# Corded robotic pool cleaner

**Who it is for**
- Owners of private pools who now brush and vacuum by hand.
- We sell pool equipment under our own brand and have it made under contract.

**What it must do**
- Clean floor and walls unattended for 3 h, in pools up to 12 m long and 0.8 to 5 m deep.
- Travel at 12 m/min or more on the floor.
- Filter at least 12 m³/h and hold back 0.1 mm sand.
- Carry 1 kg of wet dirt and still climb.
- Let the user empty it without tools, and change wear parts with a screwdriver.

**Limits**
- At most 550 × 550 × 250 mm and 10 kg, drained, without the floating cable.
- Power: 150 W at most while running.
- IP68 at 5 m, in chlorinated or salt water; months in full sun.
- From outside, a 12 mm test finger must not reach moving pump parts.

**Handling**
- Lifted full of water: 200 N on the handle, upward or at a slant.
- Hauled by its cable: 200 N.
- Set down full on one corner: 150 N.
- Most of the water drains within a minute.

**Must fit**
- Our poolside supply: 30 V DC, latches off above 6 A, two-pole twist-lock outlet.
- Our 18 m floating cable: 11 mm across, two cores of 1.5 mm².

**Volume and cost**
- 20,000 a year.
- US$ 160 ex works, without the supply.

**Maker**
- A contract manufacturer with sheet-metal work, machining, plastics moulding, printing for prototypes, electronics and final assembly. Its suppliers cover castings, springs, extrusions, rubber, foam, motors and standard parts.

## Design

## What the wall asks for

The wall is the hard case. I estimate 4 N of robot weight in water, 2 N of drag and 4.9 N for 1 kg of wet sand, which loses about half its weight in water. That makes 10.9 N of grip. Something must press the robot on the wall, as its weight no longer does.

Out of the water, the body is still full. I take a mean head of 138 mm over a room of 283 × 341 mm. This puts 130 N on whatever closes the underside.

## Choosing the layout

| Question | Option | At the brief's limits | Result |
|---|---|---|---|
| Wall pressure | Side-discharge pump | Filters, but its jet gives no push toward the wall | Rejected |
| | Upward propeller | Suction and jet press with an estimated 17 N | Chosen |
| Steering | Two gearmotors | Adds 1.24 kg to a 9 kg robot, over the 10 kg limit, plus a seal and a bridge | Rejected |
| | One gearmotor, pump pulsed to turn | Adds only a gyro on the board; turns slowly | Chosen |
| Sealing | A pod for each motor | Two closures and wet leads between them | Rejected |
| | One box for motors and board | One gasket, one leak test | Chosen |
| Emptying | Basket from above | Motor box and outlet fill the middle, so it takes two baskets and two doors | Rejected |
| | Lid below | One lid carries intakes and filters; the robot is turned over to empty it | Chosen |

The cost target also speaks for one gearmotor. Each pump start kicks the body round while it rolls, and a gyro counts the turn.

The pump motor stands in the middle, directly under its propeller. From floor to grille this stack takes about 200 mm, so the 250 mm limit allows it without a right-angle gear. The gearmotor lies across the robot at one end of the box and the board lies at the other.

## Two rollers, two tracks

Two foam-covered rollers carry the robot. With 17 N of pressure they need a friction of 10.9 / 17 = 0.64. I count on 0.7 for wet PVA foam, which gives 12 N.

The gearmotor drives one track, which turns both rollers; these turn the other track. The tread bars run about 7 mm above the floor, the lid 13.5 mm and the tabs of its catches 8.5 mm, so a ridge across the robot's path meets moving tracks before it meets the lid.

- **Speed:** 62 rpm × 15/16 × π × 0.078 m = 14.2 m/min.
- **Torque needed:** 10.9 N × 0.039 m × 15/16 = 0.40 N m at the drive pulley. The motor gives 2.5 N m rated and 5 N m peak, which leaves plenty for friction and leaves in the track.
- **Track:** peak pull is 5 N m / 23.9 mm = 209 N. On a back of 22 × 3.5 mm that is 2.7 MPa.
- **Tension:** the guide wheels stretch the track by 0.9%, about 35 N. Wall climbing needs only 17 N of pull. A jam can slacken one run, so a shroud 0.8 mm over the tread bars stops the 2.5 mm teeth from climbing out.
- **Bearings:** the top pulley of each track has a stainless 6002 in its outer face. The rollers turn on HDPE bushes at 58 rpm, where four more ball bearings would only add cost.

The motor shaft and the pulley sit in different mouldings. A short coupling between them rocks and takes up 0.5 mm of offset.

## Moving the water

The pump motor gives 0.25 N m at 2,800 rpm, or 73 W. The propeller's 65 mm lead would move 29 m³/h without slip. I expect 20 m³/h, with 16 through the filters.

Two floor slots of 16 × 226 mm take that at 0.6 m/s. Four panels with 60 micron mesh offer about 0.068 m² of window, so water crosses the mesh at only 0.07 m/s. Flaps over the slots keep the dirt in when the pump stops.

Four rubber valves in the chassis walls are sucked shut in use and open when the robot is lifted. Together they open 1,270 mm².

## Keeping 5 m of water out

At 5 m, 49 kPa on the 92 × 283 mm gasket line pushes the box lid shut with 1,270 N. The 2.6 mm cord lies in a 2 mm groove, squeezed by 23%.

Each shaft leaves through a twin-lip seal in a bronze housing, with an O-ring around it. The motors lose about 43 W (132 W in, 89 W out) inside the box. Bronze conducts that better than stainless steel, but the locknuts cover much of it.

## Materials and processes

At 20,000 a year a mould pays for itself, so nearly every plastic piece is injection moulded. This asks for even walls, draft, and undercuts only where a slide can reach.

| Pieces | Material | Process | Reason |
|---|---|---|---|
| Shell, covers, handle, side plates | ASA | Injection moulding | Stands sunlight; 2.5 to 3 mm walls |
| Chassis, bottom lid, filter holders, doors | ABS | Injection moulding | Shaded, so the cheaper plastic serves |
| Motor box and lid | PBT-GF30 | Injection moulding | Stiff, takes up little water |
| Pulleys, guide wheels | Acetal | Injection moulding | Low friction, holds tooth shape |
| Bushes | HDPE | Injection moulding | Runs wet against acetal |
| Propeller | PA6-GF30 | Injection moulding | Stiff, tough blades |
| Tracks | TPU | Moulded endless | Stretches under fixed guide wheels, so no adjuster |
| Filter frames | PP | Moulded on the mesh | No glue or separate clamp |
| Roller tubes | PVC | Extruded and sawn | Constant section, keys included |
| Roller sleeves | PVA foam | Cut from tube | Grip; replaceable |
| Valves, gasket | EPDM | Rubber moulding | Stands chlorine |
| Pads, corner fins | TPE | Injection moulding | Soft |
| Seal housings | Phosphor bronze | Turned | Close seats for seals |

Large mouldings never match exactly. One round pilot locates the motor box, and a slot at the far end only stops it from turning. The side plates work the same way.

## Lifting, hauling and setting down

The handle's lower half is the beam; its covers only close it. As a simple beam between the screw groups, its two ribs alone would see 200 N × 250 mm / 4 / 334 mm³ = 37 MPa. The trough around them and the fixed feet should bring this down to about 15 MPa, which a test must confirm.

A cone collet grips the cable jacket, and its clip is screwed to the motor box. The plug therefore takes no pull.

Under 150 N at one corner, the bush sees 4.4 MPa (150 N × 11 mm / 377 mm³) and the chassis fork 6.5 MPa in bending (150 N × 44 mm / 1,020 mm³), plus some twist.

## Power on a long cable

The 18 m cable has 0.41 ohm and drops 2 V at full load. The board sets both motors to 24 V by duty. Running, they draw 4.7 A from the supply, or 141 W. It limits the drive current and keeps the sum under the supply's 6 A. Each motor has its own fuse.

## Weight in water

The body floods. Foam floats on the gearmotor's side and in the nose balance the motor's weight and the lift of the cable from side to side, and keep the nose light for starting up a wall. About 0.4 kg should remain on the floor.

## Assembly and service

1. Close the motor unit and test it for leaks.
2. Fit it in the chassis with its guard, then the rollers, bushes, tracks, pulleys and side plates.
3. Plug in the cable and clamp it; then add the shell, hatches and top cover.
4. Load the filters into the bottom lid and latch it.

Two finger catches release the lid, and the panels tilt out from under sprung clips. For a track or roller, the owner takes off the top cover and the cable, whose plug needs a pin key, then removes four shell screws and the side plate, or both plates for a roller. The shell's skirt hides the plate's screws, so it always comes off first.

## Check against the brief

| Target | Verdict |
|---|---|
| 550 × 550 × 250 mm | Met: 456 long, 478 over the fins, about 216 high over the cable's bend |
| 10 kg | Missed: 9 kg dry and the last litre already make 10 kg, and the soaked foam comes on top. The bottom lid needs drain valves for that litre; the dripping robot then has to be weighed, and if it is over 10 kg, the sleeves need thinner foam on a wider tube |
| 12 m/min | Met: 14.2 |
| 150 W, 30 V, 6 A | To be measured: 141 W, 4.7 A running, without the board's own losses. The board must hold the running sum to 5 A (150 W), not just under 6 A |
| Supply outlet and cable | Met: two-pole twist-lock plug, collet for 11 mm |
| 12 m³/h | To be tested; 16 expected |
| 0.1 mm sand | Mesh is 60 micron; panel edges have no gasket and 0.1 mm of play at their tongues, to be tested; if sand passes, they need a soft lip |
| 1 kg of dirt | Fits: about 1.5 L between the panels |
| Climbing with it | To be tested: 12 N of grip against 10.9 N |
| 3 h unattended, 12 m pools, from 0.8 m deep | To be tested: box temperature, steering and coverage. If the box gets too hot, bronze locknuts must replace the polyamide ones |
| IP68 at 5 m, chlorine, salt, sun | To be tested, including seal wear and ageing. 49 kPa is about the usual limit for such lip seals, so their maker must confirm it at 2,800 rpm, or a pressure-rated seal must go in |
| Test finger | Met with the lid on: grille gaps are under 10 mm one way, and filters stand between the intakes and the propeller. With it off, a hand can reach the propeller, so magnets in the lid, which fits either way round, and a sensor in the motor box must keep both motors off |
| Handle, cable and corner loads, 130 N on the lid's catches | To be tested |
| Draining | To be tested: about 20 s (11 L through 1,270 mm² at a mean 0.45 m/s); a last litre stays below the valves |
| Tool-free emptying | Met: two catches, about 13 N each by finger |
| Screwdriver service | Met for filters; missed for tracks and rollers, as the cable plug needs a pin key, and for the shaft seals, which are pressed in. The plug's collar must get lugs that fingers can turn, for which the cable clip's posts must stand farther apart and the shell's opening may have to grow; worn seals must be met by exchanging the whole motor unit, which four screws hold but which costs the owner far more than a seal |
| US$ 160 | Not costed, which must be done before release; one gearmotor, plain bushes and moulded-in catches serve it |

The weakest point is wall grip. Starting up a wall needs a friction of about 0.7 with the pump at two thirds speed, all that I count on from the foam. With the pump off it needs 0.48, so the controller must ease the pump further if the foam grips less; below 0.64 the climb itself needs a grippier foam. Turning by pump pulses is also slow, at an estimated 20 pulses for a right angle; what this takes out of the 3 h has to be worked out before release.

The model below doesn't have the changes named in the table yet. All that prove needed hold up its release, except the exchange of motor units, which needs no new piece.

design.py (build123d, millimetres) builds the pieces and their assembly, and ends with product, the parts list, where each made piece names the folder of its shop programs. Its other words: bodies: what moves as one, the first standing still; joins: how the copies of a body hold; joints: a tree, each at 0 in the pose drawn; stops: copies that meet at the end of a range; couples: gears, screws, belts and cables; rolls: how it runs on the floor; cables: drawn only; order: each copy with the way it comes from, and how far; show: about six seconds of the product at work; along: threaded on before the wire is fixed; in_place: wound, tied or threaded where it sits; yearly: how many are made in a year; spec: the ratings, loads, sizes and flows of such a product; drives: what moves each axis; tools: tool points with their payload. Part 1 of 3:

FILE: design.py
"""Corded robotic pool cleaner. X is travel (handle at -X), Y runs across (drive motor at -Y), Z is up from the floor."""
import math
from bisect import bisect
from functools import cache

from build123d import *


CUT, KEEP = Mode.SUBTRACT, Mode.INTERSECT
UPRIGHT = (Align.CENTER, Align.CENTER, Align.MIN)
SIDES = (1, -1)
DRAFT, FINE_DRAFT = 1, 0.6
SEAM = 0.3  # gap between mouldings that lie on each other
FAR = 600  # reach of cutters

# Thread-forming screws: diameter, core hole, clearance hole, boss
BIG, BIG_PILOT, BIG_CLEAR, BIG_BOSS = 4.2, 3.4, 4.6, 9
SMALL, SMALL_PILOT, SMALL_CLEAR, SMALL_BOSS = 3.5, 2.9, 3.9, 7.5
TINY, TINY_PILOT, TINY_CLEAR, TINY_BOSS = 2.9, 2.5, 3.2, 6.5
FILLED_PILOT = 3.1  # core hole of the 3.5 screw in glass-filled plastic
BIG_WIDE = 5  # coarse clearance hole of the 4.2 screw, where pilots locate the piece and its screws lie far apart

# Shell
WALL, COVER_WALL = 3, 2.5
HALF_LENGTH, HALF_WIDTH, CORNER_Z, SKIRT_LEAN = 212, 222, 40, 4
CORNER_R, NOSE_R, SHOULDER_R, DECK_FALL = 12, 5, 13, 13
SHELL_ROWS = [  # x, crown of the dome, half width of the dome, height of the deck, blend between the two
    (-212, 52, 182, 79, 2), (-196, 88, 182, 87, 2), (-180, 116, 184, 94, 3), (-160, 138, 186, 103, 5),
    (-122, 164, 187, 119, 10), (-86, 179, 190, 130, 16), (-45, 188, 194, 139, 20), (0, 190, 197, 142, 20),
    (45, 187, 201, 142, 20), (86, 177, 206, 137, 20), (122, 162, 211, 128, 18), (160, 141, 219, 117, 17),
    (190, 114, 220, 100, 13), (212, 76, 212, 77, 6)]
FLANK_ROWS = [(0, 0), (0.3, 0.2), (0.53, 1.2), (0.66, 4.5), (0.74, 10), (0.82, 20), (0.88, 31), (1, 59), (1.2, 115)]  # share of the dome's half width, fall
SHELL_XS = [-212, -211, -209.5, -207, -204, -200, -196, -192, -188, -184, -179, -174, -168, -161, -154, -147, -140, -132, -122, -110, -96,
            -80, -62, -43, -22, 0, 24, 48, 72, 96, 118, 138, 155, 170, 182, 192, 199, 204, 207, 209.5, 211, 212]
SHELL_YS = [0, 20, 40, 58, 74, 88, 100, 110, 120, 129, 138, 146, 153, 160, 166, 172, 178, 184, 190, 195, 199]
SIDE_ARCH = [(0, 111), (30, 108), (65, 100), (100, 85), (135, 66), (170, 50), (205, CORNER_Z)]  # lower edge of the skirt: x, z
FRONT_ARCH_Y, FRONT_ARCH_Z, FRONT_ARCH_R = 208, 75, 18
SCOOP_RIM = [(-104, 0), (-103, 22), (-98, 42), (-89, 60), (-82, 72), (-83, 80), (-93, 84), (-108, 84), (-132, 81), (-172, 66), (-182, 0)]
SCOOP_FLOOR = [(-120, 0), (-119, 20), (-115, 38), (-108, 53), (-102, 63), (-102, 70), (-108, 74), (-118, 75), (-136, 73), (-166, 60), (-174, 0)]
SCOOP_BANK = [(0, 0), (0.4, 1.2), (0.7, 4.5), (1, 12), (1.35, 24)]  # share of the way from floor to rim, height over the floor
SCOOP_X, SCOOP_Z, SCOOP_SLOPE = -110, 158, 0.33
FOOT_OUTLINE = [(-161, 114), (-163, 127), (-157, 143), (-143, 156), (-126, 165), (-104, 170), (-86, 170), (-71, 163), (-64, 150), (-67, 134), (-78, 120), (-97, 107), (-120, 99), (-146, 101)]
HATCH_OUTLINE = [(27, 136), (38, 129), (60, 133), (84, 138), (110, 145), (136, 155), (153, 166), (150, 177), (126, 182), (92, 184), (56, 184), (26, 181), (14, 175), (12, 165), (17, 150)]
HATCH_FIELDS = [[(36, 139), (54, 141), (37, 171), (24, 171), (23, 162)], [(58, 141), (75, 144), (58, 173), (41, 171)], [(79, 145), (94, 149), (81, 173), (62, 173)], [(98, 150), (108, 153), (103, 173), (85, 173)]]
HATCH_NOTCH, HATCH_FIELD_DEPTH = (13, 160), 0.7
WELL_X, WELL_Y, WELL_D, TOWER_Z = 121, 165, 10.5, 106  # the four shell screws
CUP_D = 14.6  # the hatch's cup, which shares the rear screw
PUMP_OPENING, PLUG_OPENING, PLUG_OPENING_AT = 70, 33, (8, 87)
FINGER_OPENING, FINGER_OPENING_AT, FINGER_OPENING_R = (54, 45), (9, 68.5), 8  # for the plug's collar and clip
NOSE_FLOAT_X, NOSE_FLOAT_Y, NOSE_FLOAT_Z = (-186, -150.5), (-160, 30), 82
NOSE_PEGS, NOSE_PEG_Z = [(-164, -85), (-164, 0)], 102
SPRUE_PAD, SPRUE_PAD_Z = (0, -52), 191

# Top cover and rear cover
RIM = [(-84, 0), (-76, 39), (-56, 69), (-31, 88), (5, 101), (45, 109), (82, 119), (116, 131), (150, 138), (181, 129), (198, 101), (202, 50), (203, 0)]
HUMP_ROWS = [  # x, height of the top, rise of the flank per mm, blend between the two
    (-95, 196, 0.66, 1), (-50, 199.5, 0.5, 1), (0, 201, 0.34, 1), (45, 200, 0.37, 1.5), (80, 195.5, 0.44, 3), (117, 187.5, 0.62, 5),
    (150, 178, 0.95, 8), (174, 168, 1.5, 10), (190, 159, 2.1, 11), (206, 147, 2.6, 11)]
HUMP_LIP, HUMP_CAMBER = 2.2, 1 / 1900
JOINT_X, JOINT_R = 81, 190  # the curved joint between the two covers
GRILLE_Z, GRILLE_DEPTH, GRILLE_MOUTH, GRILLE_RING, GRILLE_HUB, SPOKES, SPOKE = 196.5, 9, 73, 45, 11, 12, 1.8
DUCT_D, DUCT_Z = 63.5, 156
COVER_SCREWS, COVER_SEAT_Z = [(-49, 0), (45, 55), (45, -55)], 189.5
INSERT_X, INSERT_LENGTH, INSERT_Y, INSERT_Z = 40, 33, 32, 201.5
VENT_HOLE = (34, 8)
REAR_SLOTS, REAR_SLOT_SLANT, REAR_PANEL = [(68, 89), (76, 92)], 22, (132, 72, 146)  # slots: x, y; sunk panel: x, length, width
REAR_SLOT_LENGTH, REAR_SLOT_WIDTH, REAR_PINHOLE = 15, 2.6, 11.5  # a small hole lies so far inboard of each slot's middle
REAR_SEATS = [(100, 60, 170), (100, -60, 170), (162, 0, 133)]
REAR_LAND, REAR_LAND_X = 2, 165
CABLE_NOTCH = (-2, 98)

# Handle
HANDLE_ROWS = [  # y, front, back, bottom, top, height of the joint, slant of the section
    (0, -165, -134, 169, 194, 182, 0), (24, -165, -134, 169, 194, 182, 0), (46, -166, -134, 168, 194, 182, 0), (68, -175, -133, 161, 194, 180, 0),
    (86, -181, -130, 152, 194, 178, 0), (102, -181, -119, 141, 192, 176, -0.04), (118, -173, -103, 131, 188, 173, -0.1),
    (132, -163, -91, 123, 181, 167, -0.08), (144, -151, -88, 116, 171, 158, -0.03), (153, -138, -90, 112, 158, 147, 0.1), (159, -125, -95, 110, 143, 135, 0.22),
    (163, -116, -100, 110, 129, 122, 0.3)]
HANDLE_FULLNESS, GRIP_Y, GRIP_X = (2.8, 2.2), 68, -150  # fullness of the upper and the lower half
GRIP_WINDOW_Y, GRIP_HOLE_X, GRIP_HOLE_PITCH, GRIP_HOLES = 47, -155, 21, 6
HANDLE_POSTS = [(GRIP_X, 58, 180), (GRIP_X, 77, 178), (-124, 119, 172)]  # x, y, z of the screws that hold its covers on
HANDLE_SEATS = [(-137, 109, 145), (-131, 135, 138), (-110, 130, 154)]  # x, y, z of the screws that hold its base on the shell
HANDLE_RIB, HANDLE_RIB_Z, HANDLE_RIB_X, HANDLE_BOSS = 3.2, 135, 5.4, 17  # thickness of the ribs at that height, their offset in the grip
HANDLE_RIBS = [  # two ribs run from foot to foot and end on the screw bosses
    [(GRIP_X - HANDLE_RIB_X, 100), (-148, 122), HANDLE_SEATS[1][:2], HANDLE_SEATS[2][:2]],
    [(GRIP_X + HANDLE_RIB_X, 88), HANDLE_SEATS[0][:2], HANDLE_POSTS[2][:2], HANDLE_SEATS[2][:2]]]
HANDLE_RIB_TOP = [(70, 190), (81, 177), (104, 177), (113, 171.5), (140, 168)]  # y, z
HANDLE_BULKHEAD, HANDLE_BULKHEAD_Z = [(-185, 98), HANDLE_SEATS[0][:2]], 170  # ties the ribs to the front wall
PAD_BASE, PAD_Z = [(-183, 83), (-149, 89), (-146, 133), (-177, 116)], 180.5
PAD_SEAT = [(-187, 82.3), *PAD_BASE[1:3], (-182, 113.3)]  # runs out at the front
PAD_TOP, PAD_TOP_Z = [(-178, 85), (-149.5, 90), (-148, 117), (-174, 107)], 195
PAD_SCREW, PAD_FLOOR, PAD_WELL, PAD_WELL_AT = (-171, 97), 3, (7, 16), (-171, 98.5)
PAD_CORE = [[(-164, 91), (-152.5, 93), (-150, 126), (-172, 114), (-172, 110), (-164, 110)],
            [(-163.5, 91.5), (-153, 93.5), (-151.5, 117), (-166, 111.5), (-166, 110.5), (-163.5, 110.5)]]

# Rollers and tracks
ROLLER_X, ROLLER_R, FOAM_Y = 189, 37.5, 172  # ROLLER_R: the foam sleeve as it is cut; stretched on its ribbed tube it is 78 across
ROLLER_Z = ROLLER_R
TUBE_D, TUBE_WALL, TUBE_KEYS, TUBE_KEY, FOAM_BORE = 50, 2.5, 4, 3, 47
TUBE_RIBS, TUBE_RIB = 12, 1.5  # they bite into the stretched foam
VENTS, VENT_D, VENT_R = 6, 5.5, 16  # they let the tube flood and drain
PITCH, DRIVE_TEETH, ROLLER_TEETH = 10, 15, 16
TRACK_Y, TRACK_WIDTH, TRACK_INSIDE, TRACK_BACK = 176, 22, 1.25, 2.25  # the last two from the pitch line
TOOTH_HEIGHT, TOOTH_ROOT, TOOTH_TIP, TOOTH_PLAY = 2.5, 4.8, 3.2, 0.8
TREAD_HEIGHT, TREAD_ROOT, TREAD_TIP = 4, 5.5, 3.5
DRIVE_Z, GUIDE_X, GUIDE_Z, GUIDE_R, GUIDE_PIN, GUIDE_BORE = 94, 52, 90, 21, 20, 14.6  # the guides wrap the track 166 degrees round the central pulley
GUIDE_PRESS = 3.5  # the guide wheels push the track so far out of its moulded line, which stretches it from 972 to 981: 35 N
SHROUD_GAP, SHROUD_ARC, SHROUD_Y = 0.8, 130, 197  # a shroud over the tread bars keeps the teeth from climbing out of the central pulley
DRIVE_R, PULLEY_R = (teeth * PITCH / math.tau for teeth in (DRIVE_TEETH, ROLLER_TEETH))
PULLEY_Y, PULLEY_WEB, PULLEY_FACE, PULLEY_FLANGE, PULLEY_HUB, PULLEY_SPIGOT = 172.5, 3, 23, 59, 22, 20
RIM_DISC = 2.5
BUSH_Y, BUSH_HEAD, BUSH_HEAD_LENGTH, JOURNAL, JOURNAL_LENGTH, BUSH_PIN = 201.3, 20, 7.5, 16, 22, 8
WHEEL_Y, WHEEL_WIDTH = 175.2, 23.6  # central pulleys and guide wheels
DRIVE_HUB, DRIVE_HUB_LENGTH, HEX, HEX_END_Y, HEX_PLAY, HEX_END_PLAY = 26, 8, 17, 188, 0.24, 0.8
HEX_LENGTH, DRIVE_PIN_D = 8, 16.2  # head and shank of the drive pin
BEARING_BORE, BEARING_D, BEARING_WIDTH, BEARING_Y = 15, 32, 9, 192  # 6002
PLAY, LEAD_IN = 0.3, 0.6  # running clearance between mouldings; chamfer of pins and spigots

# Side plates and fins
PLATE_Y, PLATE_X, PLATE_Z, PLATE_RIB_Y = 218.6, 200, 24, 209  # PLATE_Y: outer face at CORNER_Z
PLATE_LAP = 3  # the skirt laps the plate's upper edge
PLATE_EARS, EAR_D, EAR_WELL, PLATE_BOSS_Y = [(80, 101), (114, 84)], 14, 9, 189  # x, z of the screw wells behind the skirt; where they meet the chassis
PLATE_SPIGOT_Y, PILOT_PLAY = 191, 0.12  # a round spigot in one guide wheel's pin locates the plate, an oval one in the other clocks it
SPIGOT_OVAL, BUSH_PIN_OVAL = 4, 2  # so much narrower along X than high: they bear up and down only
EAR_SLOT, LEAST_CORE = 5.4, 3  # length of the screws' slots along X; least width of the core in a hollow pin
PLATE_ARCH_X, PLATE_ARCH_Z, PLATE_ARCH_DEPTH = 110, 79, 3
FIN_X, FIN_Y, FIN_Z = (192, 214), (209, 223), (20, 39.5)
FIN_PEG, FIN_PEG_D = (195.5, 30.5), 4.5
FIN_PRONGS = [(200, 204, 202, 239), (206, 214, 212.5, 234)]  # root from x to x, tip x, tip y

# Chassis
CHASSIS_X, CHASSIS_Y, CHASSIS_Z, ROOM_X, ROOM_Y, MOUNT_Z = 145, 174, 15, 141.7, 170.5, 48
CREST_CORNER_Z, CREST_SIDE_Z, CREST_END_Z = 98, 146, 128
MOUNT_X, MOUNT_Y, MOUNT_LENGTH, MOUNT_PILOT, MOUNT_PILOT_HEIGHT = 50, 162, 21, 7, 3
MOUNT_ROOM, MOUNT_SLOT = 1, 2.4  # play of the pilots that don't locate the motor box; play along the slots of its far lugs
OUTRIGGER_X, OUTRIGGER_DEPTH, OUTRIGGER_Y, FORK_Y, FORK_WEB, FORK_RIM = 112, 38, 208.6, 202, 3.6, 2.6
OUTRIGGER_Z = (ROLLER_Z - OUTRIGGER_DEPTH / 2, ROLLER_Z + OUTRIGGER_DEPTH / 2)
VALVE_X, VALVE_OPENING, VALVE_D, VALVE_STEM = 88, 24, 30, 4
FLOAT_X, FLOAT_SIZE, FLOAT_PEG = 42, (58, 30, 29), 10
CATCH_WIDTH, CATCH_WALL, CATCH_BITE, CATCH_SLIT = 29, 2.6, 2, 6
CATCH_TAB_Z, CATCH_Z, CATCH_ROOF_Z, CATCH_BACK_Y = 7, 24, 54, 155.4
KEEPER_X, KEEPER_Y, KEEPER_Z = 26, 162.5, 59  # the wall steps in at each catch, which leaves 14 for a fingertip between tab and track

# Motor unit
BOX_X, BOX_Y, BOX_WALL, BOX_TOP_Z, BOX_DIP_Z, BOX_DIP_Y = 42, 137.5, 3.2, 138, 130.5, 42  # BOX_X, BOX_Y: inside
FLANGE_X, FLANGE_Y, FLANGE, BOX_LID_Z = 58, 153, 4, 35
BOX_SCREWS = [(sx * 53, y) for sx in SIDES for y in range(-125, 126, 50)] + [(sx * 28, sy * 148.5) for sx in SIDES for sy in SIDES]
GASKET_X, GASKET_Y, GASKET_R, GASKET_CORD, GROOVE_DEPTH, GROOVE_WIDTH = 45.8, 141.3, 10, 2.6, 2, 3.4
DRIVE_SEAT_Y, PUMP_SEAT_Z, COLLAR = -136, BOX_DIP_Z - BOX_WALL, 7
HOUSING_D, HOUSING_FLANGE, HOUSING_PCD, COLLAR_BORE, NOSE_THREAD, NOSE_LENGTH, SHAFT_HOLE = 54, 5, 42, 26, 25, 17, 11
SPIGOT = COLLAR_BORE - 0.2
COLLAR_D, GLAND_D, GLAND_Z, GLAND_MOUTH, RING_CORD = 36, 29, 3, 30, 2  # an O-ring 25 x 2, 29.8 outside on the spigot, goes in from outside and is squeezed 20%
SPIGOT_LEAD_IN, RELIEF_WIDTH, DOWEL, DOWEL_HEIGHT = 0.7, 2.3, 5, 4
SEAL_D, SEAL_WIDTH, MOTOR_PILOT, MOTOR_PILOT_DEPTH = 19, 7, 22, 2.5
NOSE_PITCH, NOSE_RELIEF, HOUSING_CLEAR, HOUSING_SINK = 1.5, 22.8, 4.5, 9.2
DRIVE_SHAFT, DRIVE_FLAT, DRIVE_FLATS, DRIVE_SHAFT_LENGTH, GEARHEAD, END_SHIELD = 10, 4, 2, 38, 60, 55
PUMP_SHAFT, PUMP_FLAT, PUMP_SHAFT_LENGTH, PUMP_D, PUMP_LENGTH, PUMP_TAIL = 8, 3, 52, 60, 80, 26
CRADLE_Y, CRADLE_WIDTH, CRADLE_GAP, CRADLE_PLAY = -55, 36, 21, 0.4  # the cradles end so far from the gearmotor's axis
FLAT_LENGTH, BRUSH_REACH, BRUSH_ANGLE, DESICCANT_Y = 15, 46, 115, -68.5
IMPELLER_D, IMPELLER_HUB, IMPELLER_Z, BLADES, BLADE_ANGLE, BLADE_LEAD, BLADE, BLADE_FOOT = 60.5, 15, 157, 3, 100, 65, 2.4, 0.8
SOCKET, SOCKET_THREAD, SOCKET_FLAT, PLUG_TOP_Z = (10, 86), 20, 9, 152
CLIP_REACH, CLIP_PLATE, CLIP_WIDTH, CLIP_HEIGHT = 19, 3, 22, 14
COLLET_BORE, COLLET_D, COLLET_LENGTH, COLLET_CONE, COLLET_SLIT = 10.4, 16.6, 12, 8, 2  # as it sits, drawn 0.6 into the cable
TOP_FLOAT = [(-78, -62), (-100, -94), (-100, -146), (-76, -166), (76, -166), (100, -146), (100, -118), (20, -118), (20, -62)]  # its outline
TOP_FLOAT_Z, TOP_FLOAT_PEGS, TOP_FLOAT_PEG = 126, [(0, -82), (0, -122)], 18
BOARD_SIZE, BOARD_RADIUS, BOARD_Y, BOARD_Z, BOARD_THICK, BOARD_SCREWS, BOARD_HOLE = (72, 84), 3, 90, 108, 1.6, (62, 74), 14
CONNECTORS = {"J1": (-26, -8), "J2": (26, -22), "J3": (26, 12)}  # supply, drive, pump: on the board
CONNECTOR_HEIGHT, CONNECTOR_PITCH, CONNECTOR_HOLE = 16, 3.96, 1.7  # JST VH
GUARD_X, GUARD_Y, GUARD_CELL, GUARD_BAR = 61, 150, (11.5, 11.5), 3

# Bottom lid and filters
LID_Z, LID_RIM, RIB = 12, 8, 2.2
FILTER_X, FILTER_Y, FILTER_HALF, FILTER_LEAN, FILTER_TOP_Z, HOLDER_Z, HOLDER_SCREW_Y = 100, 125, 26, 6, 118, 32, 132
LEDGE_Z, LEDGE = 115.5, 5  # a lip along each panel's top lies on this ledge of its holder
INTAKE, INTAKE_Z = (16, 226), 28.5
DOOR_X, DOOR_Z, DOOR_PIN, DOOR_WIDTH, DOOR_THICK, DOOR_SWING = -12.8, 29.5, 4, 24, 2, 70
PANEL_HEIGHT, PANEL_THICK, PANEL_BORDER, PANEL_SIDE, PANEL_RIB, MESH, MESH_LAP, PEG_Y = 103.2, 4.2, 8, 10, 4, 0.3, 4, 75
MESH_SIZE, MESH_RADIUS = (2 * (FILTER_Y - PANEL_SIDE + MESH_LAP), PANEL_HEIGHT - 2 * (PANEL_BORDER - MESH_LAP)), 3
PANEL_RIM, PEG_WIDTH, PEG_HEIGHT = 4, 4.4, 2.7
TONGUE, TONGUE_DEPTH, TONGUE_Z, TONGUE_PLAY = 1.8, 8, (21.5, 109), 0.1  # a tongue behind each side of a panel enters its holder
CLIP_THICK, CLIP_EYE, CLIP_TAB, CLIP_RAMP, CLIP_DRAW = 1.6, 6.6, 6, 25, 0.2

# Cable
CABLE_D, COIL_WIRE, COIL_TURNS, COIL_PITCH = 11, 1.2, 11, 6.4
CABLE_WAY = [(*SOCKET, PLUG_TOP_Z + COLLET_LENGTH), (9, 87, 176), (2, 93, 191), (-8, 104, 202), (-20, 119, 208), (-35, 142, 202), (-51, 182, 177), (-68, 219, 148)]
FLOAT_WAY, EGG_LENGTH, EGG_D, EGG_PITCH, EGG_COLLAR = (-0.36, 0.8, -0.48), 90, 60, 96, 20
CABLE_TAIL, SUPPLY_PLUG = [(-136, 402, 34), (-108, 422, 17)], (-70, 424, 14)


def tan(angle):
    return math.tan(math.radians(angle))


def polar(radius, angle):
    return radius * math.cos(math.radians(angle)), radius * math.sin(math.radians(angle))


def both(points):
    """Places on the +Y side together with their mirror images."""
    return [(p[0], side * p[1], *p[2:]) for side in SIDES for p in points]


def whole(half):
    """A closed outline from its half on the +Y side."""
    return half + [(x, -y) for x, y in half[-2:0:-1]]


def corners(x, y):
    return [(sx * x, sy * y) for sx in SIDES for sy in SIDES]


def level(z):
    return Plane.XY.offset(z)


def flank(y):
    """A sketch plane across the robot's side: draw in (x, z); a negative amount extrudes toward +Y."""
    return Plane.XZ.offset(-y)


class Boss(BasePartObject):
    """A round boss or core pin that stands on the workplane (hangs, if height is negative) and narrows by its draft.
    With a width under d it is oval: d along Y, and that width along X."""

    def __init__(self, d, height, draft=DRAFT, width=None, mode=Mode.ADD):
        plane = Plane((0, 0, 0), x_dir=(1, 0, 0), z_dir=(0, 0, height))
        if width and width < d:
            with BuildSketch(mode=Mode.PRIVATE) as section:
                SlotOverall(d, width, rotation=90)
            solid = Solid.extrude_taper(plane * section.face(), (0, 0, height), draft)
        else:
            solid = Solid.make_cone(d / 2, d / 2 - abs(height) * tan(draft), abs(height), plane) if draft else Solid.make_cylinder(d / 2, abs(height), plane)
        super().__init__(solid, mode=mode)


def fair(rows, column=1):
    """The fair curve (a natural spline) through one column of a table."""
    xs, ys, bend = [r[0] for r in rows], [r[column] for r in rows], [0] * len(rows)
    for _ in range(40):
        for i in range(1, len(xs) - 1):
            a, b = xs[i] - xs[i - 1], xs[i + 1] - xs[i]
            bend[i] = (6 * ((ys[i + 1] - ys[i]) / b - (ys[i] - ys[i - 1]) / a) - a * bend[i - 1] - b * bend[i + 1]) / (2 * (a + b))

    def value(x):
        i = min(max(bisect(xs, x) - 1, 0), len(xs) - 2)
        step = xs[i + 1] - xs[i]
        t = (x - xs[i]) / step
        return ys[i] * (1 - t) + ys[i + 1] * t - step * step * t * (1 - t) * (bend[i] * (2 - t) + bend[i + 1] * (1 + t)) / 6
    return value


def higher(a, b, blend):
    """The higher of two surfaces, filleted where they cross."""
    return (a + b + math.hypot(a - b, blend)) / 2


def lower(a, b, blend):
    return -higher(-a, -b, blend)


def sunk(sections, depth, axis):
    """Sections moved square into their surface by depth. The first and last stay flat across the axis."""
    rows = []
    for i, row in enumerate(sections):
        rows.append([])
        for j, point in enumerate(row):
            along = sum(((sections[k + 1][j] - sections[k][j]).normalized() for k in (i - 1, i) if 0 <= k < len(sections) - 1), Vector())
            across = row[min(j + 1, len(row) - 1)] - row[max(j - 1, 0)]
            rows[-1].append(point - along.cross(across).normalized() * depth)
    for i in (0, -1):
        middle = rows[i][len(rows[i]) // 2]
        rows[i] = [p + axis * (middle - p).dot(axis) for p in rows[i]]
    return rows


def vault(sections, depth, floor):
    """A solid lofted along X through open sections and closed down to a floor."""
    wires = []
    for row in sunk(sections, depth, Vector(1, 0, 0)):
        rim = [row[-1], Vector(row[-1].X, row[-1].Y, floor), Vector(row[0].X, row[0].Y, floor), row[0]]
        wires.append(Wire([Edge.make_spline(row, parameters=list(range(len(row)))), *map(Edge.make_line, rim, rim[1:])]))
    return Solid.make_loft(wires)


def grown(outline, amount):
    """A closed outline moved outward."""
    points = [Vector(*p) for p in outline]
    turn = math.copysign(1, sum(a.cross(b).Z for a, b in zip(points, points[1:] + points[:1])))
    ways = [((p - a).normalized() + (b - p).normalized()).normalized() for a, p, b in zip(points[-1:] + points, points, points[1:] + points[:1])]
    return [p + Vector(way.Y, -way.X) * turn * amount for p, way in zip(points, ways)]


def ring(outline, grow, z):
    """A smooth closed curve through an outline, in two halves."""
    points = [p + Vector(0, 0, z) for p in grown(outline, grow)]
    half = len(points) // 2
    ways = [(points[1] - points[-1]).normalized(), (points[half + 1] - points[half - 1]).normalized()]
    return Wire([Edge.make_spline(points[:half + 1], ways, scale=False), Edge.make_spline(points[half:] + points[:1], ways[::-1], scale=False)])


def column(outline, grow=0, draft=0, bottom=80, top=210):
    """A smooth outline raised into a prism; grow holds at its top, and it widens downward by the draft."""
    return Solid.make_loft([ring(outline, grow + (top - z) * tan(draft), z) for z in (bottom, top)], ruled=True)


def mirrored(part):
    with BuildPart() as other:
        add(part.mirror(Plane.XZ))
    return other.part


# ---------------------------------------------------------------- The skin

dome_crown, dome_width, deck_height, deck_blend = (fair(SHELL_ROWS, k) for k in (1, 2, 3, 4))
dome_fall = fair(FLANK_ROWS)
hump_top, hump_rise, hump_blend = (fair(HUMP_ROWS, k) for k in (1, 2, 3))
RIM_OUTLINE = whole(RIM)


@cache
def rim_marks():
    rim = Edge.make_spline(grown(RIM_OUTLINE, 0), periodic=True)
    return [(*tuple(rim @ (k / 600))[:2], *tuple(rim % (k / 600))[:2]) for k in range(301)]


def inside_rim(x, y):
    """How far a place lies inside the rim of the grey covers."""
    px, py, tx, ty = min(rim_marks(), key=lambda mark: (mark[0] - x) ** 2 + (mark[1] - abs(y)) ** 2)
    return (x - px) * ty - (abs(y) - py) * tx


def dome_height(x, y):
    """Top of the shell: a dome that rises from an arched deck."""
    dome = dome_crown(x) - dome_fall(abs(y) / dome_width(x))
    return higher(dome, deck_height(x) - DECK_FALL * (y / HALF_LENGTH) ** 8, deck_blend(x)) - deck_blend(x) ** 2 / 200


def scoop(depth=0):
    """The hollow for the fingers behind the grip, down to a depth under its face."""
    wires = []
    for share, height in SCOOP_BANK:
        outline = whole([tuple(a + (b - a) * share for a, b in zip(*pair)) for pair in zip(SCOOP_FLOOR, SCOOP_RIM)])
        z = SCOOP_Z + height - depth * (1.06 - 0.7 * share)
        wires.append(ring([(p.X, p.Y, SCOOP_SLOPE * (p.X - SCOOP_X)) for p in grown(outline, depth * min(0.35 + share, 1))], 0, z))
    return Solid.make_loft(wires)


@cache
def shell_sections():
    sections = []
    for x in SHELL_XS:
        def rounding(radius):
            return radius - math.sqrt(radius ** 2 - (0.97 * max(abs(x) - HALF_LENGTH + radius, 0)) ** 2)

        def top(y):
            return Vector(x, y, dome_height(x, y) - rounding(NOSE_R))

        def skirt(z):
            return Vector(x, HALF_WIDTH - rounding(CORNER_R) - (z - CORNER_Z) * tan(SKIRT_LEAN), z)

        corner = skirt(top(HALF_LENGTH).Z)
        start, end = top(corner.Y - SHOULDER_R), skirt(corner.Z - SHOULDER_R)
        half = [top(y * start.Y / (SHELL_YS[-1] + 4)) for y in SHELL_YS]
        half += [start * (1 - t) ** 2 + top(corner.Y) * 2 * t * (1 - t) + end * t * t for t in (0, 0.25, 0.5, 0.75, 1)]
        half += [skirt(end.Z + (25 - end.Z) * t) for t in (0.06, 0.16, 0.32, 0.52, 0.75, 1)]
        sections.append([Vector(p.X, -p.Y, p.Z) for p in half[:0:-1]] + half)
    return sections


@cache
def skin(depth=0):
    """The body of the shell, up to a depth under its outer face."""
    return vault(shell_sections(), depth, 15 - depth)


@cache
def hump_sections():
    def height(x, y):
        return lower(hump_top(x) - HUMP_CAMBER * y * y, dome_height(x, y) + HUMP_LIP + hump_rise(x) * inside_rim(x, y), hump_blend(x))
    xs = [*range(-92, -20, 6), *range(-20, 160, 10), *range(160, 211, 5)]
    ys = [*range(0, 40, 10), *range(40, 149, 6)]
    return [[Vector(x, y, height(x, y)) for y in [-v for v in ys[:0:-1]] + ys] for x in xs]


@cache
def hump(depth=0):
    """The body of the two grey covers, up to a depth under their outer face."""
    return vault(hump_sections(), depth, -100 - depth)


def inlay_beds(grow, depth):
    """What lies over the beds of the foot plates and hatches."""
    with BuildPart() as beds:
        add([column([(x, side * y) for x, y in outline], grow) for outline in (FOOT_OUTLINE, HATCH_OUTLINE) for side in SIDES])
        add(skin(depth), mode=CUT)
    return beds.part


@cache
def crest(drop=0):
    """All that lies under the arched top of the chassis walls."""
    with BuildPart() as under:
        for plane, half, top in ((Plane.XZ, CHASSIS_X, CREST_SIDE_Z), (Plane.YZ, CHASSIS_Y, CREST_END_Z)):
            end = (half + 9, CREST_CORNER_Z - drop - 18 * (top - CREST_CORNER_Z) / half)
            with BuildSketch(plane):
                with BuildLine():
                    ThreePointArc((-end[0], end[1]), (0, top - drop), end)
                    Polyline(end, (FAR, end[1]), (FAR, -FAR), (-FAR, -FAR), (-FAR, end[1]), (-end[0], end[1]))
                make_face()
            extrude(amount=FAR, both=True)
    return under.part


def side_arch(drop=0):
    """The outline under the skirt's lower edge."""
    points = [(x, z - drop) for x, z in [(-x, z) for x, z in SIDE_ARCH[:0:-1]] + SIDE_ARCH]
    with BuildSketch() as arch:
        with BuildLine():
            Spline(points, tangents=[(1, 0.2), (1, -0.2)], tangent_scalars=[1, 1])
            Polyline(points[-1], (FAR, points[-1][1]), (FAR, -FAR), (-FAR, -FAR), (-FAR, points[0][1]), points[0])
        make_face()
    return arch.sketch


SHELL_SEATS = both(HANDLE_SEATS) + REAR_SEATS
SEAT_D = BIG_BOSS + 0.6
SHELL_WELLS = [((x, y, TOWER_Z + WALL), CUP_D + 2 * SEAM if x > 0 else WELL_D) for x, y in corners(WELL_X, WELL_Y)] + [(seat, SEAT_D) for seat in SHELL_SEATS]


@cache
def shell_outside():
    with BuildPart() as outside:
        add(skin())
        add(scoop(), mode=CUT)
        add(inlay_beds(SEAM, COVER_WALL + 0.2), mode=CUT)
        with BuildPart(mode=CUT):
            for (x, y, z), d in SHELL_WELLS:  # screw wells
                with Locations((x, y, z)):
                    Boss(d, 60, -DRAFT)
                    Boss(BIG_WIDE if (x, y, z) in both(HANDLE_SEATS) else BIG_CLEAR, -WALL - 1, 0)
            with BuildSketch(level(SPRUE_PAD_Z - 12)):  # openings for the duct and the plug
                Circle(PUMP_OPENING / 2)
                with Locations(PLUG_OPENING_AT):
                    Circle(PLUG_OPENING / 2)
                with Locations(FINGER_OPENING_AT):
                    RectangleRounded(*FINGER_OPENING, FINGER_OPENING_R)
            extrude(amount=20, taper=-DRAFT)
        with BuildPart():  # seats of the top cover
            with Locations([(x, y, COVER_SEAT_Z) for x, y in COVER_SCREWS]):
                Boss(SMALL_BOSS + 1, -5, -DRAFT)
            with Locations((*SPRUE_PAD, SPRUE_PAD_Z)):
                Boss(9, -2.5, -DRAFT)
        with Locations([(x, y, COVER_SEAT_Z) for x, y in COVER_SCREWS]):
            Boss(SMALL_PILOT, -14, FINE_DRAFT, mode=CUT)
    return outside.part


@cache
def shell_inside():
    with BuildPart() as inside:
        add(skin(WALL))
        add(scoop(WALL), mode=CUT)
        add(inlay_beds(WALL, COVER_WALL + WALL), mode=CUT)
        with BuildPart(mode=CUT):
            with BuildSketch(level(CREST_CORNER_Z - 12)):  # rib that laps the chassis walls and closes the suction room
                Rectangle(2 * CHASSIS_X + 6.4, 2 * CHASSIS_Y + 5)
            extrude(amount=85, taper=-FINE_DRAFT)
            with BuildSketch(level(CREST_CORNER_Z - 12)):
                Rectangle(2 * CHASSIS_X + 4.4, 2 * CHASSIS_Y + 2.6)
            extrude(amount=85, taper=FINE_DRAFT, mode=CUT)
            add(crest(4), mode=CUT)
            with BuildSketch(level(CREST_CORNER_Z - 12)):  # it stops at the rear wells
                with Locations(both([(WELL_X, CHASSIS_Y)])):
                    Rectangle(CUP_D, 12)
            extrude(amount=85, taper=FINE_DRAFT, mode=CUT)
            for (x, y, z), d in SHELL_WELLS:
                with Locations((x, y, z - WALL)):
                    Boss(d + 2 * RIB, 60, -DRAFT)
            with Locations([(x, y, COVER_SEAT_Z - 13) for x, y in COVER_SCREWS]):
                Boss(SMALL_BOSS, 14, -DRAFT)
            with Locations([(x, y, NOSE_PEG_Z) for x, y in NOSE_PEGS]):  # hollow pegs for the nose float
                Boss(FLOAT_PEG - 1, 40, -FINE_DRAFT)
                Boss(FLOAT_PEG - 4, 40, FINE_DRAFT, mode=CUT)
        with BuildPart():  # arches of the skirts and over the rollers
            with BuildSketch(Plane.XZ):
                add(side_arch())
            extrude(amount=FAR, both=True)
            with BuildSketch(Plane.YZ) as front:
                Trapezoid(2 * FRONT_ARCH_Y + 5, FRONT_ARCH_Z, 90 - SKIRT_LEAN, align=(Align.CENTER, Align.MIN))
                fillet(front.vertices().group_by(Axis.Y)[-1], FRONT_ARCH_R)
            extrude(amount=FAR, both=True)
    return inside.part


def hollowed(outside, inside):
    """A moulding is what its outer form leaves round its core."""
    with BuildPart() as moulding:
        add(outside)
        add(inside, mode=CUT)
    return moulding.part


def make_shell():
    return hollowed(shell_outside(), shell_inside())


@cache
def foot_plate_outside():
    with BuildPart() as outside:
        add(column(FOOT_OUTLINE, -0.9, FINE_DRAFT))
        add(skin(), mode=KEEP)
        with BuildPart(mode=CUT):
            with Locations([(x, y, TOWER_Z) for x, y, _ in HANDLE_SEATS]):
                Boss(SEAT_D - 0.6, 80, -DRAFT)
            with Locations((-WELL_X, WELL_Y, TOWER_Z + WALL)):
                Boss(WELL_D + SEAM, 60, -DRAFT)
    return outside.part


@cache
def make_foot_plate_right():
    return hollowed(foot_plate_outside(), skin(COVER_WALL))


def make_foot_plate_left():
    return mirrored(make_foot_plate_right())


@cache
def hatch_outside():
    with BuildPart() as outside:
        add(column(HATCH_OUTLINE, -0.9, FINE_DRAFT))
        add(skin(), mode=KEEP)
        with BuildPart(mode=CUT):  # shallow fields between the ribs
            for field in HATCH_FIELDS:
                with BuildSketch(level(TOWER_Z)) as sketch:
                    Polygon(*field[::-1], align=None)
                    fillet(sketch.vertices(), 2.5)
                extrude(amount=90, dir=(0, 0, 1))
            add(skin(HATCH_FIELD_DEPTH), mode=CUT)
        with BuildPart(mode=CUT):
            with Locations((WELL_X, WELL_Y, TOWER_Z + WALL + COVER_WALL)):  # screw well
                Boss(WELL_D - 0.5, 60, -DRAFT)
                Boss(BIG_CLEAR, -COVER_WALL - 1, 0)
            with BuildSketch(level(TOWER_Z)):  # notch for a fingernail
                with Locations(HATCH_NOTCH):
                    Ellipse(3.5, 6, rotation=15)
            extrude(amount=90)
    return outside.part


@cache
def hatch_inside():
    with BuildPart() as inside:
        add(skin(COVER_WALL))
        with Locations((WELL_X, WELL_Y, TOWER_Z + WALL)):
            Boss(CUP_D, 60, -DRAFT, mode=CUT)
    return inside.part


@cache
def make_hatch_right():
    return hollowed(hatch_outside(), hatch_inside())


def make_hatch_left():
    return mirrored(make_hatch_right())


def insert_outline(grow=0, ramp=0):
    """The half oval of the dark insert; ramp draws its straight side forward."""
    with BuildSketch() as outline:
        with Locations((INSERT_X - grow - ramp, 0)):
            Ellipse(INSERT_LENGTH + 2 * grow + ramp, INSERT_Y + grow + ramp / 3)
            Rectangle(FAR, FAR, align=(Align.MIN, Align.CENTER), mode=KEEP)
    return outline.sketch


@cache
def cover_blank():
    with BuildPart() as blank:
        add(column(RIM_OUTLINE, bottom=60))
        add(hump(), mode=KEEP)
    return blank.part


@cache
def top_cover_outside():
    with BuildPart() as outside:
        add(cover_blank())
        with Locations((JOINT_X - JOINT_R, 0, 215)):
            Boss(2 * JOINT_R - 1, -75, -FINE_DRAFT, mode=KEEP)
        with BuildPart():  # plinth of the insert
            for z, grow, ramp in ((INSERT_Z - 7, 5, 20), (INSERT_Z + 2, 1.8, 0)):
                with BuildSketch(level(z)):
                    add(insert_outline(grow, ramp))
            loft()
        with BuildPart(mode=CUT):
            with BuildSketch(level(INSERT_Z)):
                add(insert_outline(0.2))
            extrude(amount=5)
            with Locations((0, 0, GRILLE_Z)):  # mouth of the outlet
                Cone(DUCT_D / 2 + 0.5, GRILLE_MOUTH / 2, 4.5, align=UPRIGHT)
            with Locations((0, 0, GRILLE_Z + 4.5)):
                Boss(GRILLE_MOUTH, 5, -10)
            with Locations([(x, y, COVER_SEAT_Z + COVER_WALL) for x, y in COVER_SCREWS]):
                Boss(WELL_D, 15, -3)
                Boss(SMALL_CLEAR, -COVER_WALL - 1, 0)
            with Locations((*VENT_HOLE, GRILLE_Z - 6)):  # lets the air out as it sinks
                Boss(3, 15, -DRAFT)
            with BuildSketch(level(COVER_SEAT_Z - 6)):  # notch for the cable
                with Locations(CABLE_NOTCH):
                    SlotOverall(32, 17.5, rotation=128)
            extrude(amount=20, taper=-DRAFT)
    return outside.part


@cache
def top_cover_inside():
    with BuildPart() as inside:
        add(hump(COVER_WALL))
        with BuildPart(mode=CUT):  # wall that closes the shell's finger opening against the pump's suction
            for grow, taper, mode in ((3.2, -FINE_DRAFT, Mode.ADD), (1.8, FINE_DRAFT, CUT)):
                with BuildSketch(level(COVER_SEAT_Z - 6)):
                    with Locations((FINGER_OPENING_AT[0], FINGER_OPENING_AT[1] + 25)):
                        RectangleRounded(FINGER_OPENING[0] + 2 * grow, FINGER_OPENING[1] + 50 + 2 * grow, FINGER_OPENING_R + grow)
                extrude(amount=20, taper=taper, mode=mode)
        add(skin(-SEAM))
        with BuildSketch(level(COVER_SEAT_Z + 3)):  # core under the plinth
            add(insert_outline(0.2))
        extrude(amount=INSERT_Z - COVER_WALL - COVER_SEAT_Z - 3, taper=DRAFT)
        with BuildPart(mode=CUT):
            with Locations((0, 0, DUCT_Z)):  # duct round the impeller
                Boss(DUCT_D + 5, 50, -FINE_DRAFT)
            with Locations((0, 0, GRILLE_Z - COVER_WALL)):
                Cone(DUCT_D / 2 + 1, GRILLE_MOUTH - DUCT_D / 2 + 0.5, 9, align=UPRIGHT)
            with Locations([(x, y, COVER_SEAT_Z) for x, y in COVER_SCREWS]):
                Boss(WELL_D + 4, 15, -3)
        with BuildPart():  # the bore, less the grille
            with Locations((0, 0, GRILLE_Z + 0.5)):
                Boss(DUCT_D, DUCT_Z - GRILLE_Z - 3, -FINE_DRAFT)
            with BuildSketch(level(GRILLE_Z + 1)):
                with PolarLocations(0, SPOKES // 2, angular_range=180):
                    Rectangle(DUCT_D + 4, SPOKE)
                Circle(GRILLE_HUB / 2)
            extrude(amount=-GRILLE_DEPTH - 1, taper=DRAFT, mode=CUT)
            with BuildSketch(Plane.XZ):
                with Locations((GRILLE_RING / 2, GRILLE_Z + 1)):
                    Trapezoid(SPOKE, GRILLE_DEPTH - 1, 90 - DRAFT, rotation=180, align=(Align.CENTER, Align.MIN))
            revolve(mode=CUT)
            with Locations((0, 0, GRILLE_Z - GRILLE_DEPTH)):
                Boss(GRILLE_HUB - 4.4, GRILLE_DEPTH - RIB)
    return inside.part


def make_top_cover():
    return hollowed(top_cover_outside(), top_cover_inside())


def make_insert():
    with BuildPart() as insert:
        with BuildSketch():
            add(insert_outline())
        extrude(amount=3)
        fillet(insert.edges().group_by(Axis.Z)[-1], 1.8)
    return insert.part


@cache
def rear_cover_outside():
    x, length, width = REAR_PANEL
    with BuildPart() as outside:
        add(cover_blank())
        with BuildPart(mode=CUT):  # sunk panel
            with BuildSketch(level(TOWER_Z)):
                with Locations((x, 0)):
                    RectangleRounded(length, width, 8)
            extrude(amount=100)
            add(hump(0.6), mode=CUT)
        with BuildPart(mode=CUT):
            with Locations((JOINT_X - JOINT_R, 0, 215)):
                Boss(2 * JOINT_R + 1, -160, FINE_DRAFT)
        with BuildSketch(level(COVER_SEAT_Z - 9)):  # vents
            for x, y in both(REAR_SLOTS):
                with Locations(Location((x, y), math.copysign(90 - REAR_SLOT_SLANT, -y))):
                    SlotOverall(REAR_SLOT_LENGTH, REAR_SLOT_WIDTH)
                    with Locations((REAR_PINHOLE, 0)):
                        Circle(1)
        extrude(amount=20, taper=-DRAFT, mode=CUT)
    return outside.part


@cache
def rear_cover_inside():
    with BuildPart() as inside:
        add(hump(COVER_WALL))
        add(skin(-SEAM))
        with BuildSketch(Plane.YZ.offset(REAR_LAND_X)):  # a land blunts the rim where the shell falls steeply
            with BuildLine():
                rim = [(x, y) for x, y, *_ in rim_marks()[::-6] if x > REAR_LAND_X + 20]
                half = [(abs(y), dome_height(x, y) + REAR_LAND * (1 - 2 * (y / rim[-1][1]) ** 8)) for x, y in rim]
                Spline([(-y, z) for y, z in half[:0:-1]] + half)
                Polyline(half[-1], (half[-1][0], 0), (-half[-1][0], 0), (-half[-1][0], half[-1][1]))
            make_face()
        extrude(amount=HALF_LENGTH - REAR_LAND_X + 10, dir=(1, 0, 0))
        with BuildPart(mode=CUT):  # screw bosses
            with Locations(REAR_SEATS):
                Boss(BIG_BOSS, 45, -FINE_DRAFT)
                Boss(BIG_PILOT, 45, FINE_DRAFT, mode=CUT)
    return inside.part


def make_rear_cover():
    return hollowed(rear_cover_outside(), rear_cover_inside())


# ---------------------------------------------------------------- The handle

handle_row = [fair([(-r[0], *r[1:]) for r in HANDLE_ROWS[:0:-1]] + HANDLE_ROWS, k) for k in range(1, 7)]
HANDLE_YS = [0, 12, 24, 35, 46, 57, 68, 78, 88, 98, 107, 116, 124, 131, 138, 144, 149, 153, 157, 160, 163]
HANDLE_STATIONS = [-y for y in HANDLE_YS[:0:-1]] + HANDLE_YS


def handle_section(y, front, back, bottom, top, joint, slant):
    """Points round the handle, widest at its joint; the first and last two overlap."""
    points = []
    for angle in range(-105, 271, 15):
        u, v = polar(1, -angle - 180)
        power = HANDLE_FULLNESS[v < 0]
        reach = (abs(u) ** power + abs(v) ** power) ** (-1 / power)
        x = (front + back) / 2 + reach * u * (back - front) / 2
        points.append(Vector(x, y, joint + reach * v * (top - joint if v > 0 else joint - bottom) + slant * (x - front)))
    return points


def handle_loft(sections):
    return Solid.make_loft([Wire([Edge.make_spline(row[1:-1], periodic=True, parameters=list(range(len(row) - 1)))]) for row in sections])


@cache
def handle_body(depth=0):
    """Grip and legs as one loft across the robot, up to a depth under their outer face."""
    return handle_loft(sunk([handle_section(y, *(value(y) for value in handle_row)) for y in HANDLE_STATIONS], -depth, Vector(0, 1, 0)))


def handle_trough():
    """The hollow of the lower half, which is widest at the joint too."""
    sections = []
    for y in HANDLE_STATIONS[1:-1]:
        front, back, bottom, _, joint, slant = (value(y) for value in handle_row)
        walls = [COVER_WALL * math.hypot(1, value(y + 0.5) - value(y - 0.5)) for value in handle_row[:3]]
        rise = slant * walls[0]
        sections.append(handle_section(y, front + walls[0], back - walls[1], bottom + walls[2] + rise, joint + rise + 8, joint + rise, slant))
    return handle_loft(sections)


@cache
def beyond_joint(side):
    """All that lies above (1) or below (-1) the joint between the handle's halves."""
    tip, wires = HANDLE_YS[-1], []
    run_out = [tip + step for step in (3, 7, 12, 18, 25)]
    for y in [-v for v in run_out[::-1]] + HANDLE_STATIONS + run_out:
        front, _, _, _, joint, slant = (value(min(abs(y), tip)) for value in handle_row)
        joint -= side * 0.1 + 20 * (1 - math.exp(min(tip - abs(y), 0) / 6))
        line = [(x, y, joint + slant * (x - front)) for x in (-HALF_LENGTH, -50)]
        wires.append(Wire.make_polygon(line + [(x, y, TOWER_Z + side * 150) for x in (-50, -HALF_LENGTH)]))
    return Solid.make_loft(wires)


@cache
def handle_base_outside():
    with BuildPart() as outside:
        add(handle_body())
        add(skin(-SEAM), mode=CUT)
        with Locations([(x, y, z - COVER_WALL) for x, y, z in both(HANDLE_POSTS)]):  # screw wells
            Boss(SMALL_BOSS, -30, -DRAFT, mode=CUT)
            Boss(SMALL_CLEAR, COVER_WALL + 1, 0, mode=CUT)
        with Locations(both(HANDLE_SEATS)):  # bosses that stand in the shell's wells
            Boss(BIG_BOSS, HANDLE_BOSS, -FINE_DRAFT)
            Boss(BIG_PILOT, HANDLE_BOSS - COVER_WALL, FINE_DRAFT, mode=CUT)
    return outside.part


def handle_rib(way, top):
    """A rib along a line in plan."""
    with BuildPart() as rib:
        with BuildSketch(level(HANDLE_RIB_Z)):
            with BuildLine():
                Polyline(*way)
                offset(amount=HANDLE_RIB / 2, kind=Kind.INTERSECTION)
            make_face()
        extrude(amount=top - HANDLE_RIB_Z, dir=(0, 0, 1), taper=FINE_DRAFT)
    return rib.part

@cache
def handle_base_inside():
    def across(half):
        return [(a, -b) for a, b in half[::-1]] + half

    top = [(y, z) for z, y in across([(z, y) for y, z in HANDLE_RIB_TOP])]
    with BuildPart() as inside:
        add(handle_trough())
        add(beyond_joint(1))
        add(skin(), mode=CUT)
        with BuildPart(mode=CUT):  # ribs
            add([handle_rib(across(half), PAD_TOP_Z) for half in HANDLE_RIBS])
            with BuildSketch(Plane.YZ):
                Polygon((top[-1][0], 0), *top[::-1], (top[0][0], 0), align=None)
            extrude(amount=FAR, both=True, mode=KEEP)
        add([handle_rib([(x, side * y) for x, y in HANDLE_BULKHEAD], HANDLE_BULKHEAD_Z) for side in SIDES], mode=CUT)
        with Locations(both(HANDLE_POSTS)):
            Boss(SMALL_BOSS + 4, -30, -DRAFT, mode=CUT)
        with Locations(both(HANDLE_SEATS)):
            Boss(BIG_BOSS + 1.2, HANDLE_BOSS + 0.5, mode=CUT)
    return inside.part


def make_handle_base():
    """The beam that carries the robot; the three covers only close it."""
    return hollowed(handle_base_outside(), handle_base_inside())


@cache
def handle_room():
    with BuildPart() as room:
        add(handle_body(COVER_WALL))
        add(beyond_joint(-1))
    return room.part


@cache
def grip_cover_outside():
    with BuildPart() as outside:
        add(handle_body())
        with BuildSketch(level(150)):
            Rectangle(FAR, 2 * GRIP_Y + 0.4)
        extrude(amount=60, taper=FINE_DRAFT, mode=KEEP)
        with BuildSketch(level(186)):  # windows and holes that let the air out
            with Locations(both([(GRIP_X, GRIP_WINDOW_Y)])):
                Rectangle(4, 7)
            with Locations((GRIP_HOLE_X, 0)), GridLocations(0, GRIP_HOLE_PITCH, 1, GRIP_HOLES):
                Circle(0.8)
        extrude(amount=12, taper=-DRAFT, mode=CUT)
    return outside.part


@cache
def grip_cover_inside():
    with BuildPart() as inside:
        add(handle_room())
        with BuildPart(mode=CUT):
            with Locations(both(HANDLE_POSTS[:1])):
                Boss(SMALL_BOSS - 0.5, 15, -DRAFT)
                Boss(SMALL_PILOT, 15, FINE_DRAFT, mode=CUT)
    return inside.part


def make_grip_cover():
    return hollowed(grip_cover_outside(), grip_cover_inside())


def pad_outline(points, grow=0, radius=4):
    with BuildSketch() as outline:
        Polygon(*grown(points, grow * math.sqrt(2)), align=None)
        fillet(outline.vertices(), radius + grow)
    return outline.sketch


@cache
def leg_cover_outside():
    with BuildPart() as outside:
        add(handle_body())
        with BuildSketch(level(210)):
            with Locations((0, GRIP_Y + 0.4)):
                Rectangle(FAR, FAR, align=(Align.CENTER, Align.MIN))
        extrude(amount=-120, taper=-FINE_DRAFT / 2, mode=KEEP)
        for z, grow in ((PAD_Z, SEAM), (PAD_TOP_Z + 5, 1)):  # seat of the pad
            with BuildSketch(level(z)):
                add(pad_outline(PAD_SEAT, grow))
        loft(mode=CUT)
        with Locations((*PAD_SCREW, PAD_Z)):
            Boss(SMALL_PILOT, -11, FINE_DRAFT, mode=CUT)
    return outside.part


@cache
def leg_cover_inside():
    with BuildPart() as inside:
        add(handle_body(COVER_WALL))
        for z, grow in ((PAD_Z - COVER_WALL, COVER_WALL), (PAD_TOP_Z + 5, COVER_WALL + 1)):
            with BuildSketch(level(z)):
                add(pad_outline(PAD_SEAT, grow))
        loft(mode=CUT)
        add(beyond_joint(-1))
        add(skin(-SEAM))
        with BuildPart(mode=CUT):  # screw bosses
            with Locations(HANDLE_POSTS[1:]):
                Boss(SMALL_BOSS - 0.5, 20, -DRAFT)
                Boss(SMALL_PILOT, 20, FINE_DRAFT, mode=CUT)
            with Locations((*PAD_SCREW, PAD_Z - 10)):
                Boss(SMALL_BOSS - 0.5, 10, -DRAFT)
    return inside.part


@cache
def make_leg_cover_right():
    return hollowed(leg_cover_outside(), leg_cover_inside())


def make_leg_cover_left():
    return mirrored(make_leg_cover_right())


@cache
def make_pad_right():
    with BuildPart() as pad:
        for z, points in ((PAD_Z, PAD_BASE), (PAD_TOP_Z, PAD_TOP)):
            with BuildSketch(level(z)):
                add(pad_outline(points))
        loft()
        fillet(pad.edges().group_by(Axis.Z)[-1], 1.2)
        with BuildSketch(level(PAD_Z + PAD_FLOOR)):  # screw well
            with Locations(PAD_WELL_AT):
                RectangleRounded(*PAD_WELL, 1)
        extrude(amount=20, taper=-DRAFT, mode=CUT)
        with Locations((*PAD_SCREW, PAD_Z)):
            Boss(SMALL_CLEAR, PAD_FLOOR, 0, mode=CUT)
        for z, points in zip((PAD_Z, PAD_TOP_Z - 4), PAD_CORE):  # cored from below
            with BuildSketch(level(z)):
                Polygon(*points, align=None)
        loft(ruled=True, mode=CUT)
    return pad.part


def make_pad_left():
    return mirrored(make_pad_right())


# ---------------------------------------------------------------- Side plates and fins

def plate_face(depth=0):
    """The leaning outer face of the +Y side plate; its normal points inward."""
    return Plane((0, PLATE_Y - depth, CORNER_Z), x_dir=(1, 0, 0), z_dir=(0, -1, -tan(SKIRT_LEAN)))


def plate_arch(depth, grow):
    """The shallow arch that is sunk into the side plate."""
    with BuildPart() as arch:
        for at, more in ((depth - 1, 2 + grow), (depth + PLATE_ARCH_DEPTH, grow - 2)):
            x, top, foot = PLATE_ARCH_X + 10 + more, PLATE_ARCH_Z - CORNER_Z + more, PLATE_Z - CORNER_Z - 12
            with BuildSketch(plate_face(at)):
                with BuildLine():
                    ThreePointArc((-x, foot), (0, top), (x, foot))
                    Line((x, foot), (-x, foot))
                make_face()
        loft()
    return arch.part


PLATE_SCREWS = [(side * x, z) for x, z in PLATE_EARS for side in SIDES]
GUIDE_PINS = [(side * GUIDE_X, GUIDE_Z) for side in SIDES]
BUSH_PINS = [(side * ROLLER_X, ROLLER_Z) for side in SIDES]


@cache
def side_plate_outside():
    with BuildPart() as outside:
        with BuildSketch(flank(HALF_WIDTH)):
            add(side_arch(-PLATE_LAP))
            with Locations((0, PLATE_Z)):
                Rectangle(2 * PLATE_X, FAR, align=(Align.CENTER, Align.MIN), mode=KEEP)
        extrude(amount=HALF_WIDTH - CHASSIS_Y)
        split(bisect_by=plate_face())
        with BuildPart():  # ears behind the skirt
            with Locations(flank(HALF_WIDTH)), Locations(PLATE_SCREWS):
                Boss(EAR_D + 1, HALF_WIDTH - CHASSIS_Y, 0)
            split(bisect_by=plate_face(1))
        with Locations(flank(PLATE_BOSS_Y + COVER_WALL)), Locations(PLATE_SCREWS):
            Boss(EAR_WELL, PLATE_BOSS_Y - HALF_WIDTH, -FINE_DRAFT, mode=CUT)
        with BuildSketch(flank(PLATE_BOSS_Y + COVER_WALL)):  # slots for the screws
            with Locations(PLATE_SCREWS):
                SlotOverall(EAR_SLOT, BIG_CLEAR)
        extrude(amount=COVER_WALL + 1, mode=CUT)
        add(plate_arch(0, 0), mode=CUT)
        with Locations(flank(HALF_WIDTH)), Locations([(side * FIN_PEG[0], FIN_PEG[1]) for side in SIDES]):
            Boss(FIN_PEG_D, 8, 0, mode=CUT)
    return outside.part


@cache
def side_plate_inside():
    """All that is cored away behind the plate: it leaves ribs, pins and bosses."""
    root = HALF_WIDTH - 1
    with BuildPart() as inside:
        with BuildSketch(plate_face(COVER_WALL)):
            Rectangle(FAR, FAR)
        extrude(amount=100)
        add(plate_arch(COVER_WALL, 1.2), mode=CUT)
        with BuildPart(mode=CUT):
            with BuildSketch(flank(PLATE_RIB_Y)):
                with Locations((0, PLATE_Z + 4), (0, ROLLER_Z)):
                    Rectangle(2 * ROLLER_X - 16, 1.4)
                for x, top in ((30, 102), (VALVE_X, 86), (128, 68), (160, 51)):
                    with Locations((x, PLATE_Z + 4), (-x, PLATE_Z + 4)):
                        Rectangle(1.4, top - PLATE_Z - 4, align=(Align.CENTER, Align.MIN))
            extrude(amount=PLATE_RIB_Y - root, taper=-FINE_DRAFT)
            with Locations(flank(WHEEL_Y + WHEEL_WIDTH + PLAY)), Locations(GUIDE_PINS):  # rings that keep the guide wheels on
                Boss(GUIDE_PIN + 5, -20, -FINE_DRAFT)
                Boss(GUIDE_PIN + 1.4, -20, FINE_DRAFT, mode=CUT)
            with Locations(flank(BEARING_Y + BEARING_WIDTH)), Locations((0, DRIVE_Z)):  # shoulder for the bearing's inner ring
                Boss(BEARING_BORE + 2.6, BEARING_Y + BEARING_WIDTH - root, -DRAFT)
            with BuildSketch(flank(BUSH_Y + BUSH_HEAD_LENGTH + 0.2)):  # ribs behind the bushes
                with Locations(BUSH_PINS):
                    Rectangle(BUSH_HEAD - 2, 1.6)
            extrude(amount=BUSH_Y + BUSH_HEAD_LENGTH - root, taper=-FINE_DRAFT)
            with Locations(flank(PLATE_BOSS_Y)), Locations(PLATE_SCREWS):
                Boss(EAR_D, PLATE_BOSS_Y - root, -FINE_DRAFT)
            spigot = GUIDE_BORE - PILOT_PLAY + 2 * (root - CHASSIS_Y) * tan(FINE_DRAFT)
            for places, d, oval, tip, shoulder in (  # pins for the bearing and the bushes, and the two spigots
                    ([(0, DRIVE_Z)], BEARING_BORE, 0, BEARING_Y, BEARING_Y + BEARING_WIDTH), (BUSH_PINS, BUSH_PIN, BUSH_PIN_OVAL, BUSH_Y + 1, HALF_WIDTH - 4),
                    (GUIDE_PINS[:1], spigot, 0, PLATE_SPIGOT_Y, root), (GUIDE_PINS[1:], spigot, SPIGOT_OVAL, PLATE_SPIGOT_Y, root)):
                length = shoulder - tip - LEAD_IN
                with Locations(flank(shoulder)), Locations(places):
                    Boss(d, length, FINE_DRAFT, width=d - oval)
                nose = d - 2 * length * tan(FINE_DRAFT)
                with Locations(flank(tip + LEAD_IN)), Locations(places):
                    Boss(nose, LEAD_IN, 35, width=nose - oval)
                with Locations(flank(tip)), Locations(places):
                    Boss(d - 4, tip - root, FINE_DRAFT, width=max(d - 4 - oval, LEAST_CORE), mode=CUT)
    return inside.part


def make_side_plate():
    return hollowed(side_plate_outside(), side_plate_inside())


def fin_step():
    """The room that the side plate takes under a fin."""
    with BuildPart() as step:
        with BuildSketch(plate_face()):
            with Locations((PLATE_X + 0.2, 0)):
                Rectangle(50, 100, align=(Align.MAX, Align.CENTER))
        extrude(amount=20, taper=-DRAFT)
    return step.part
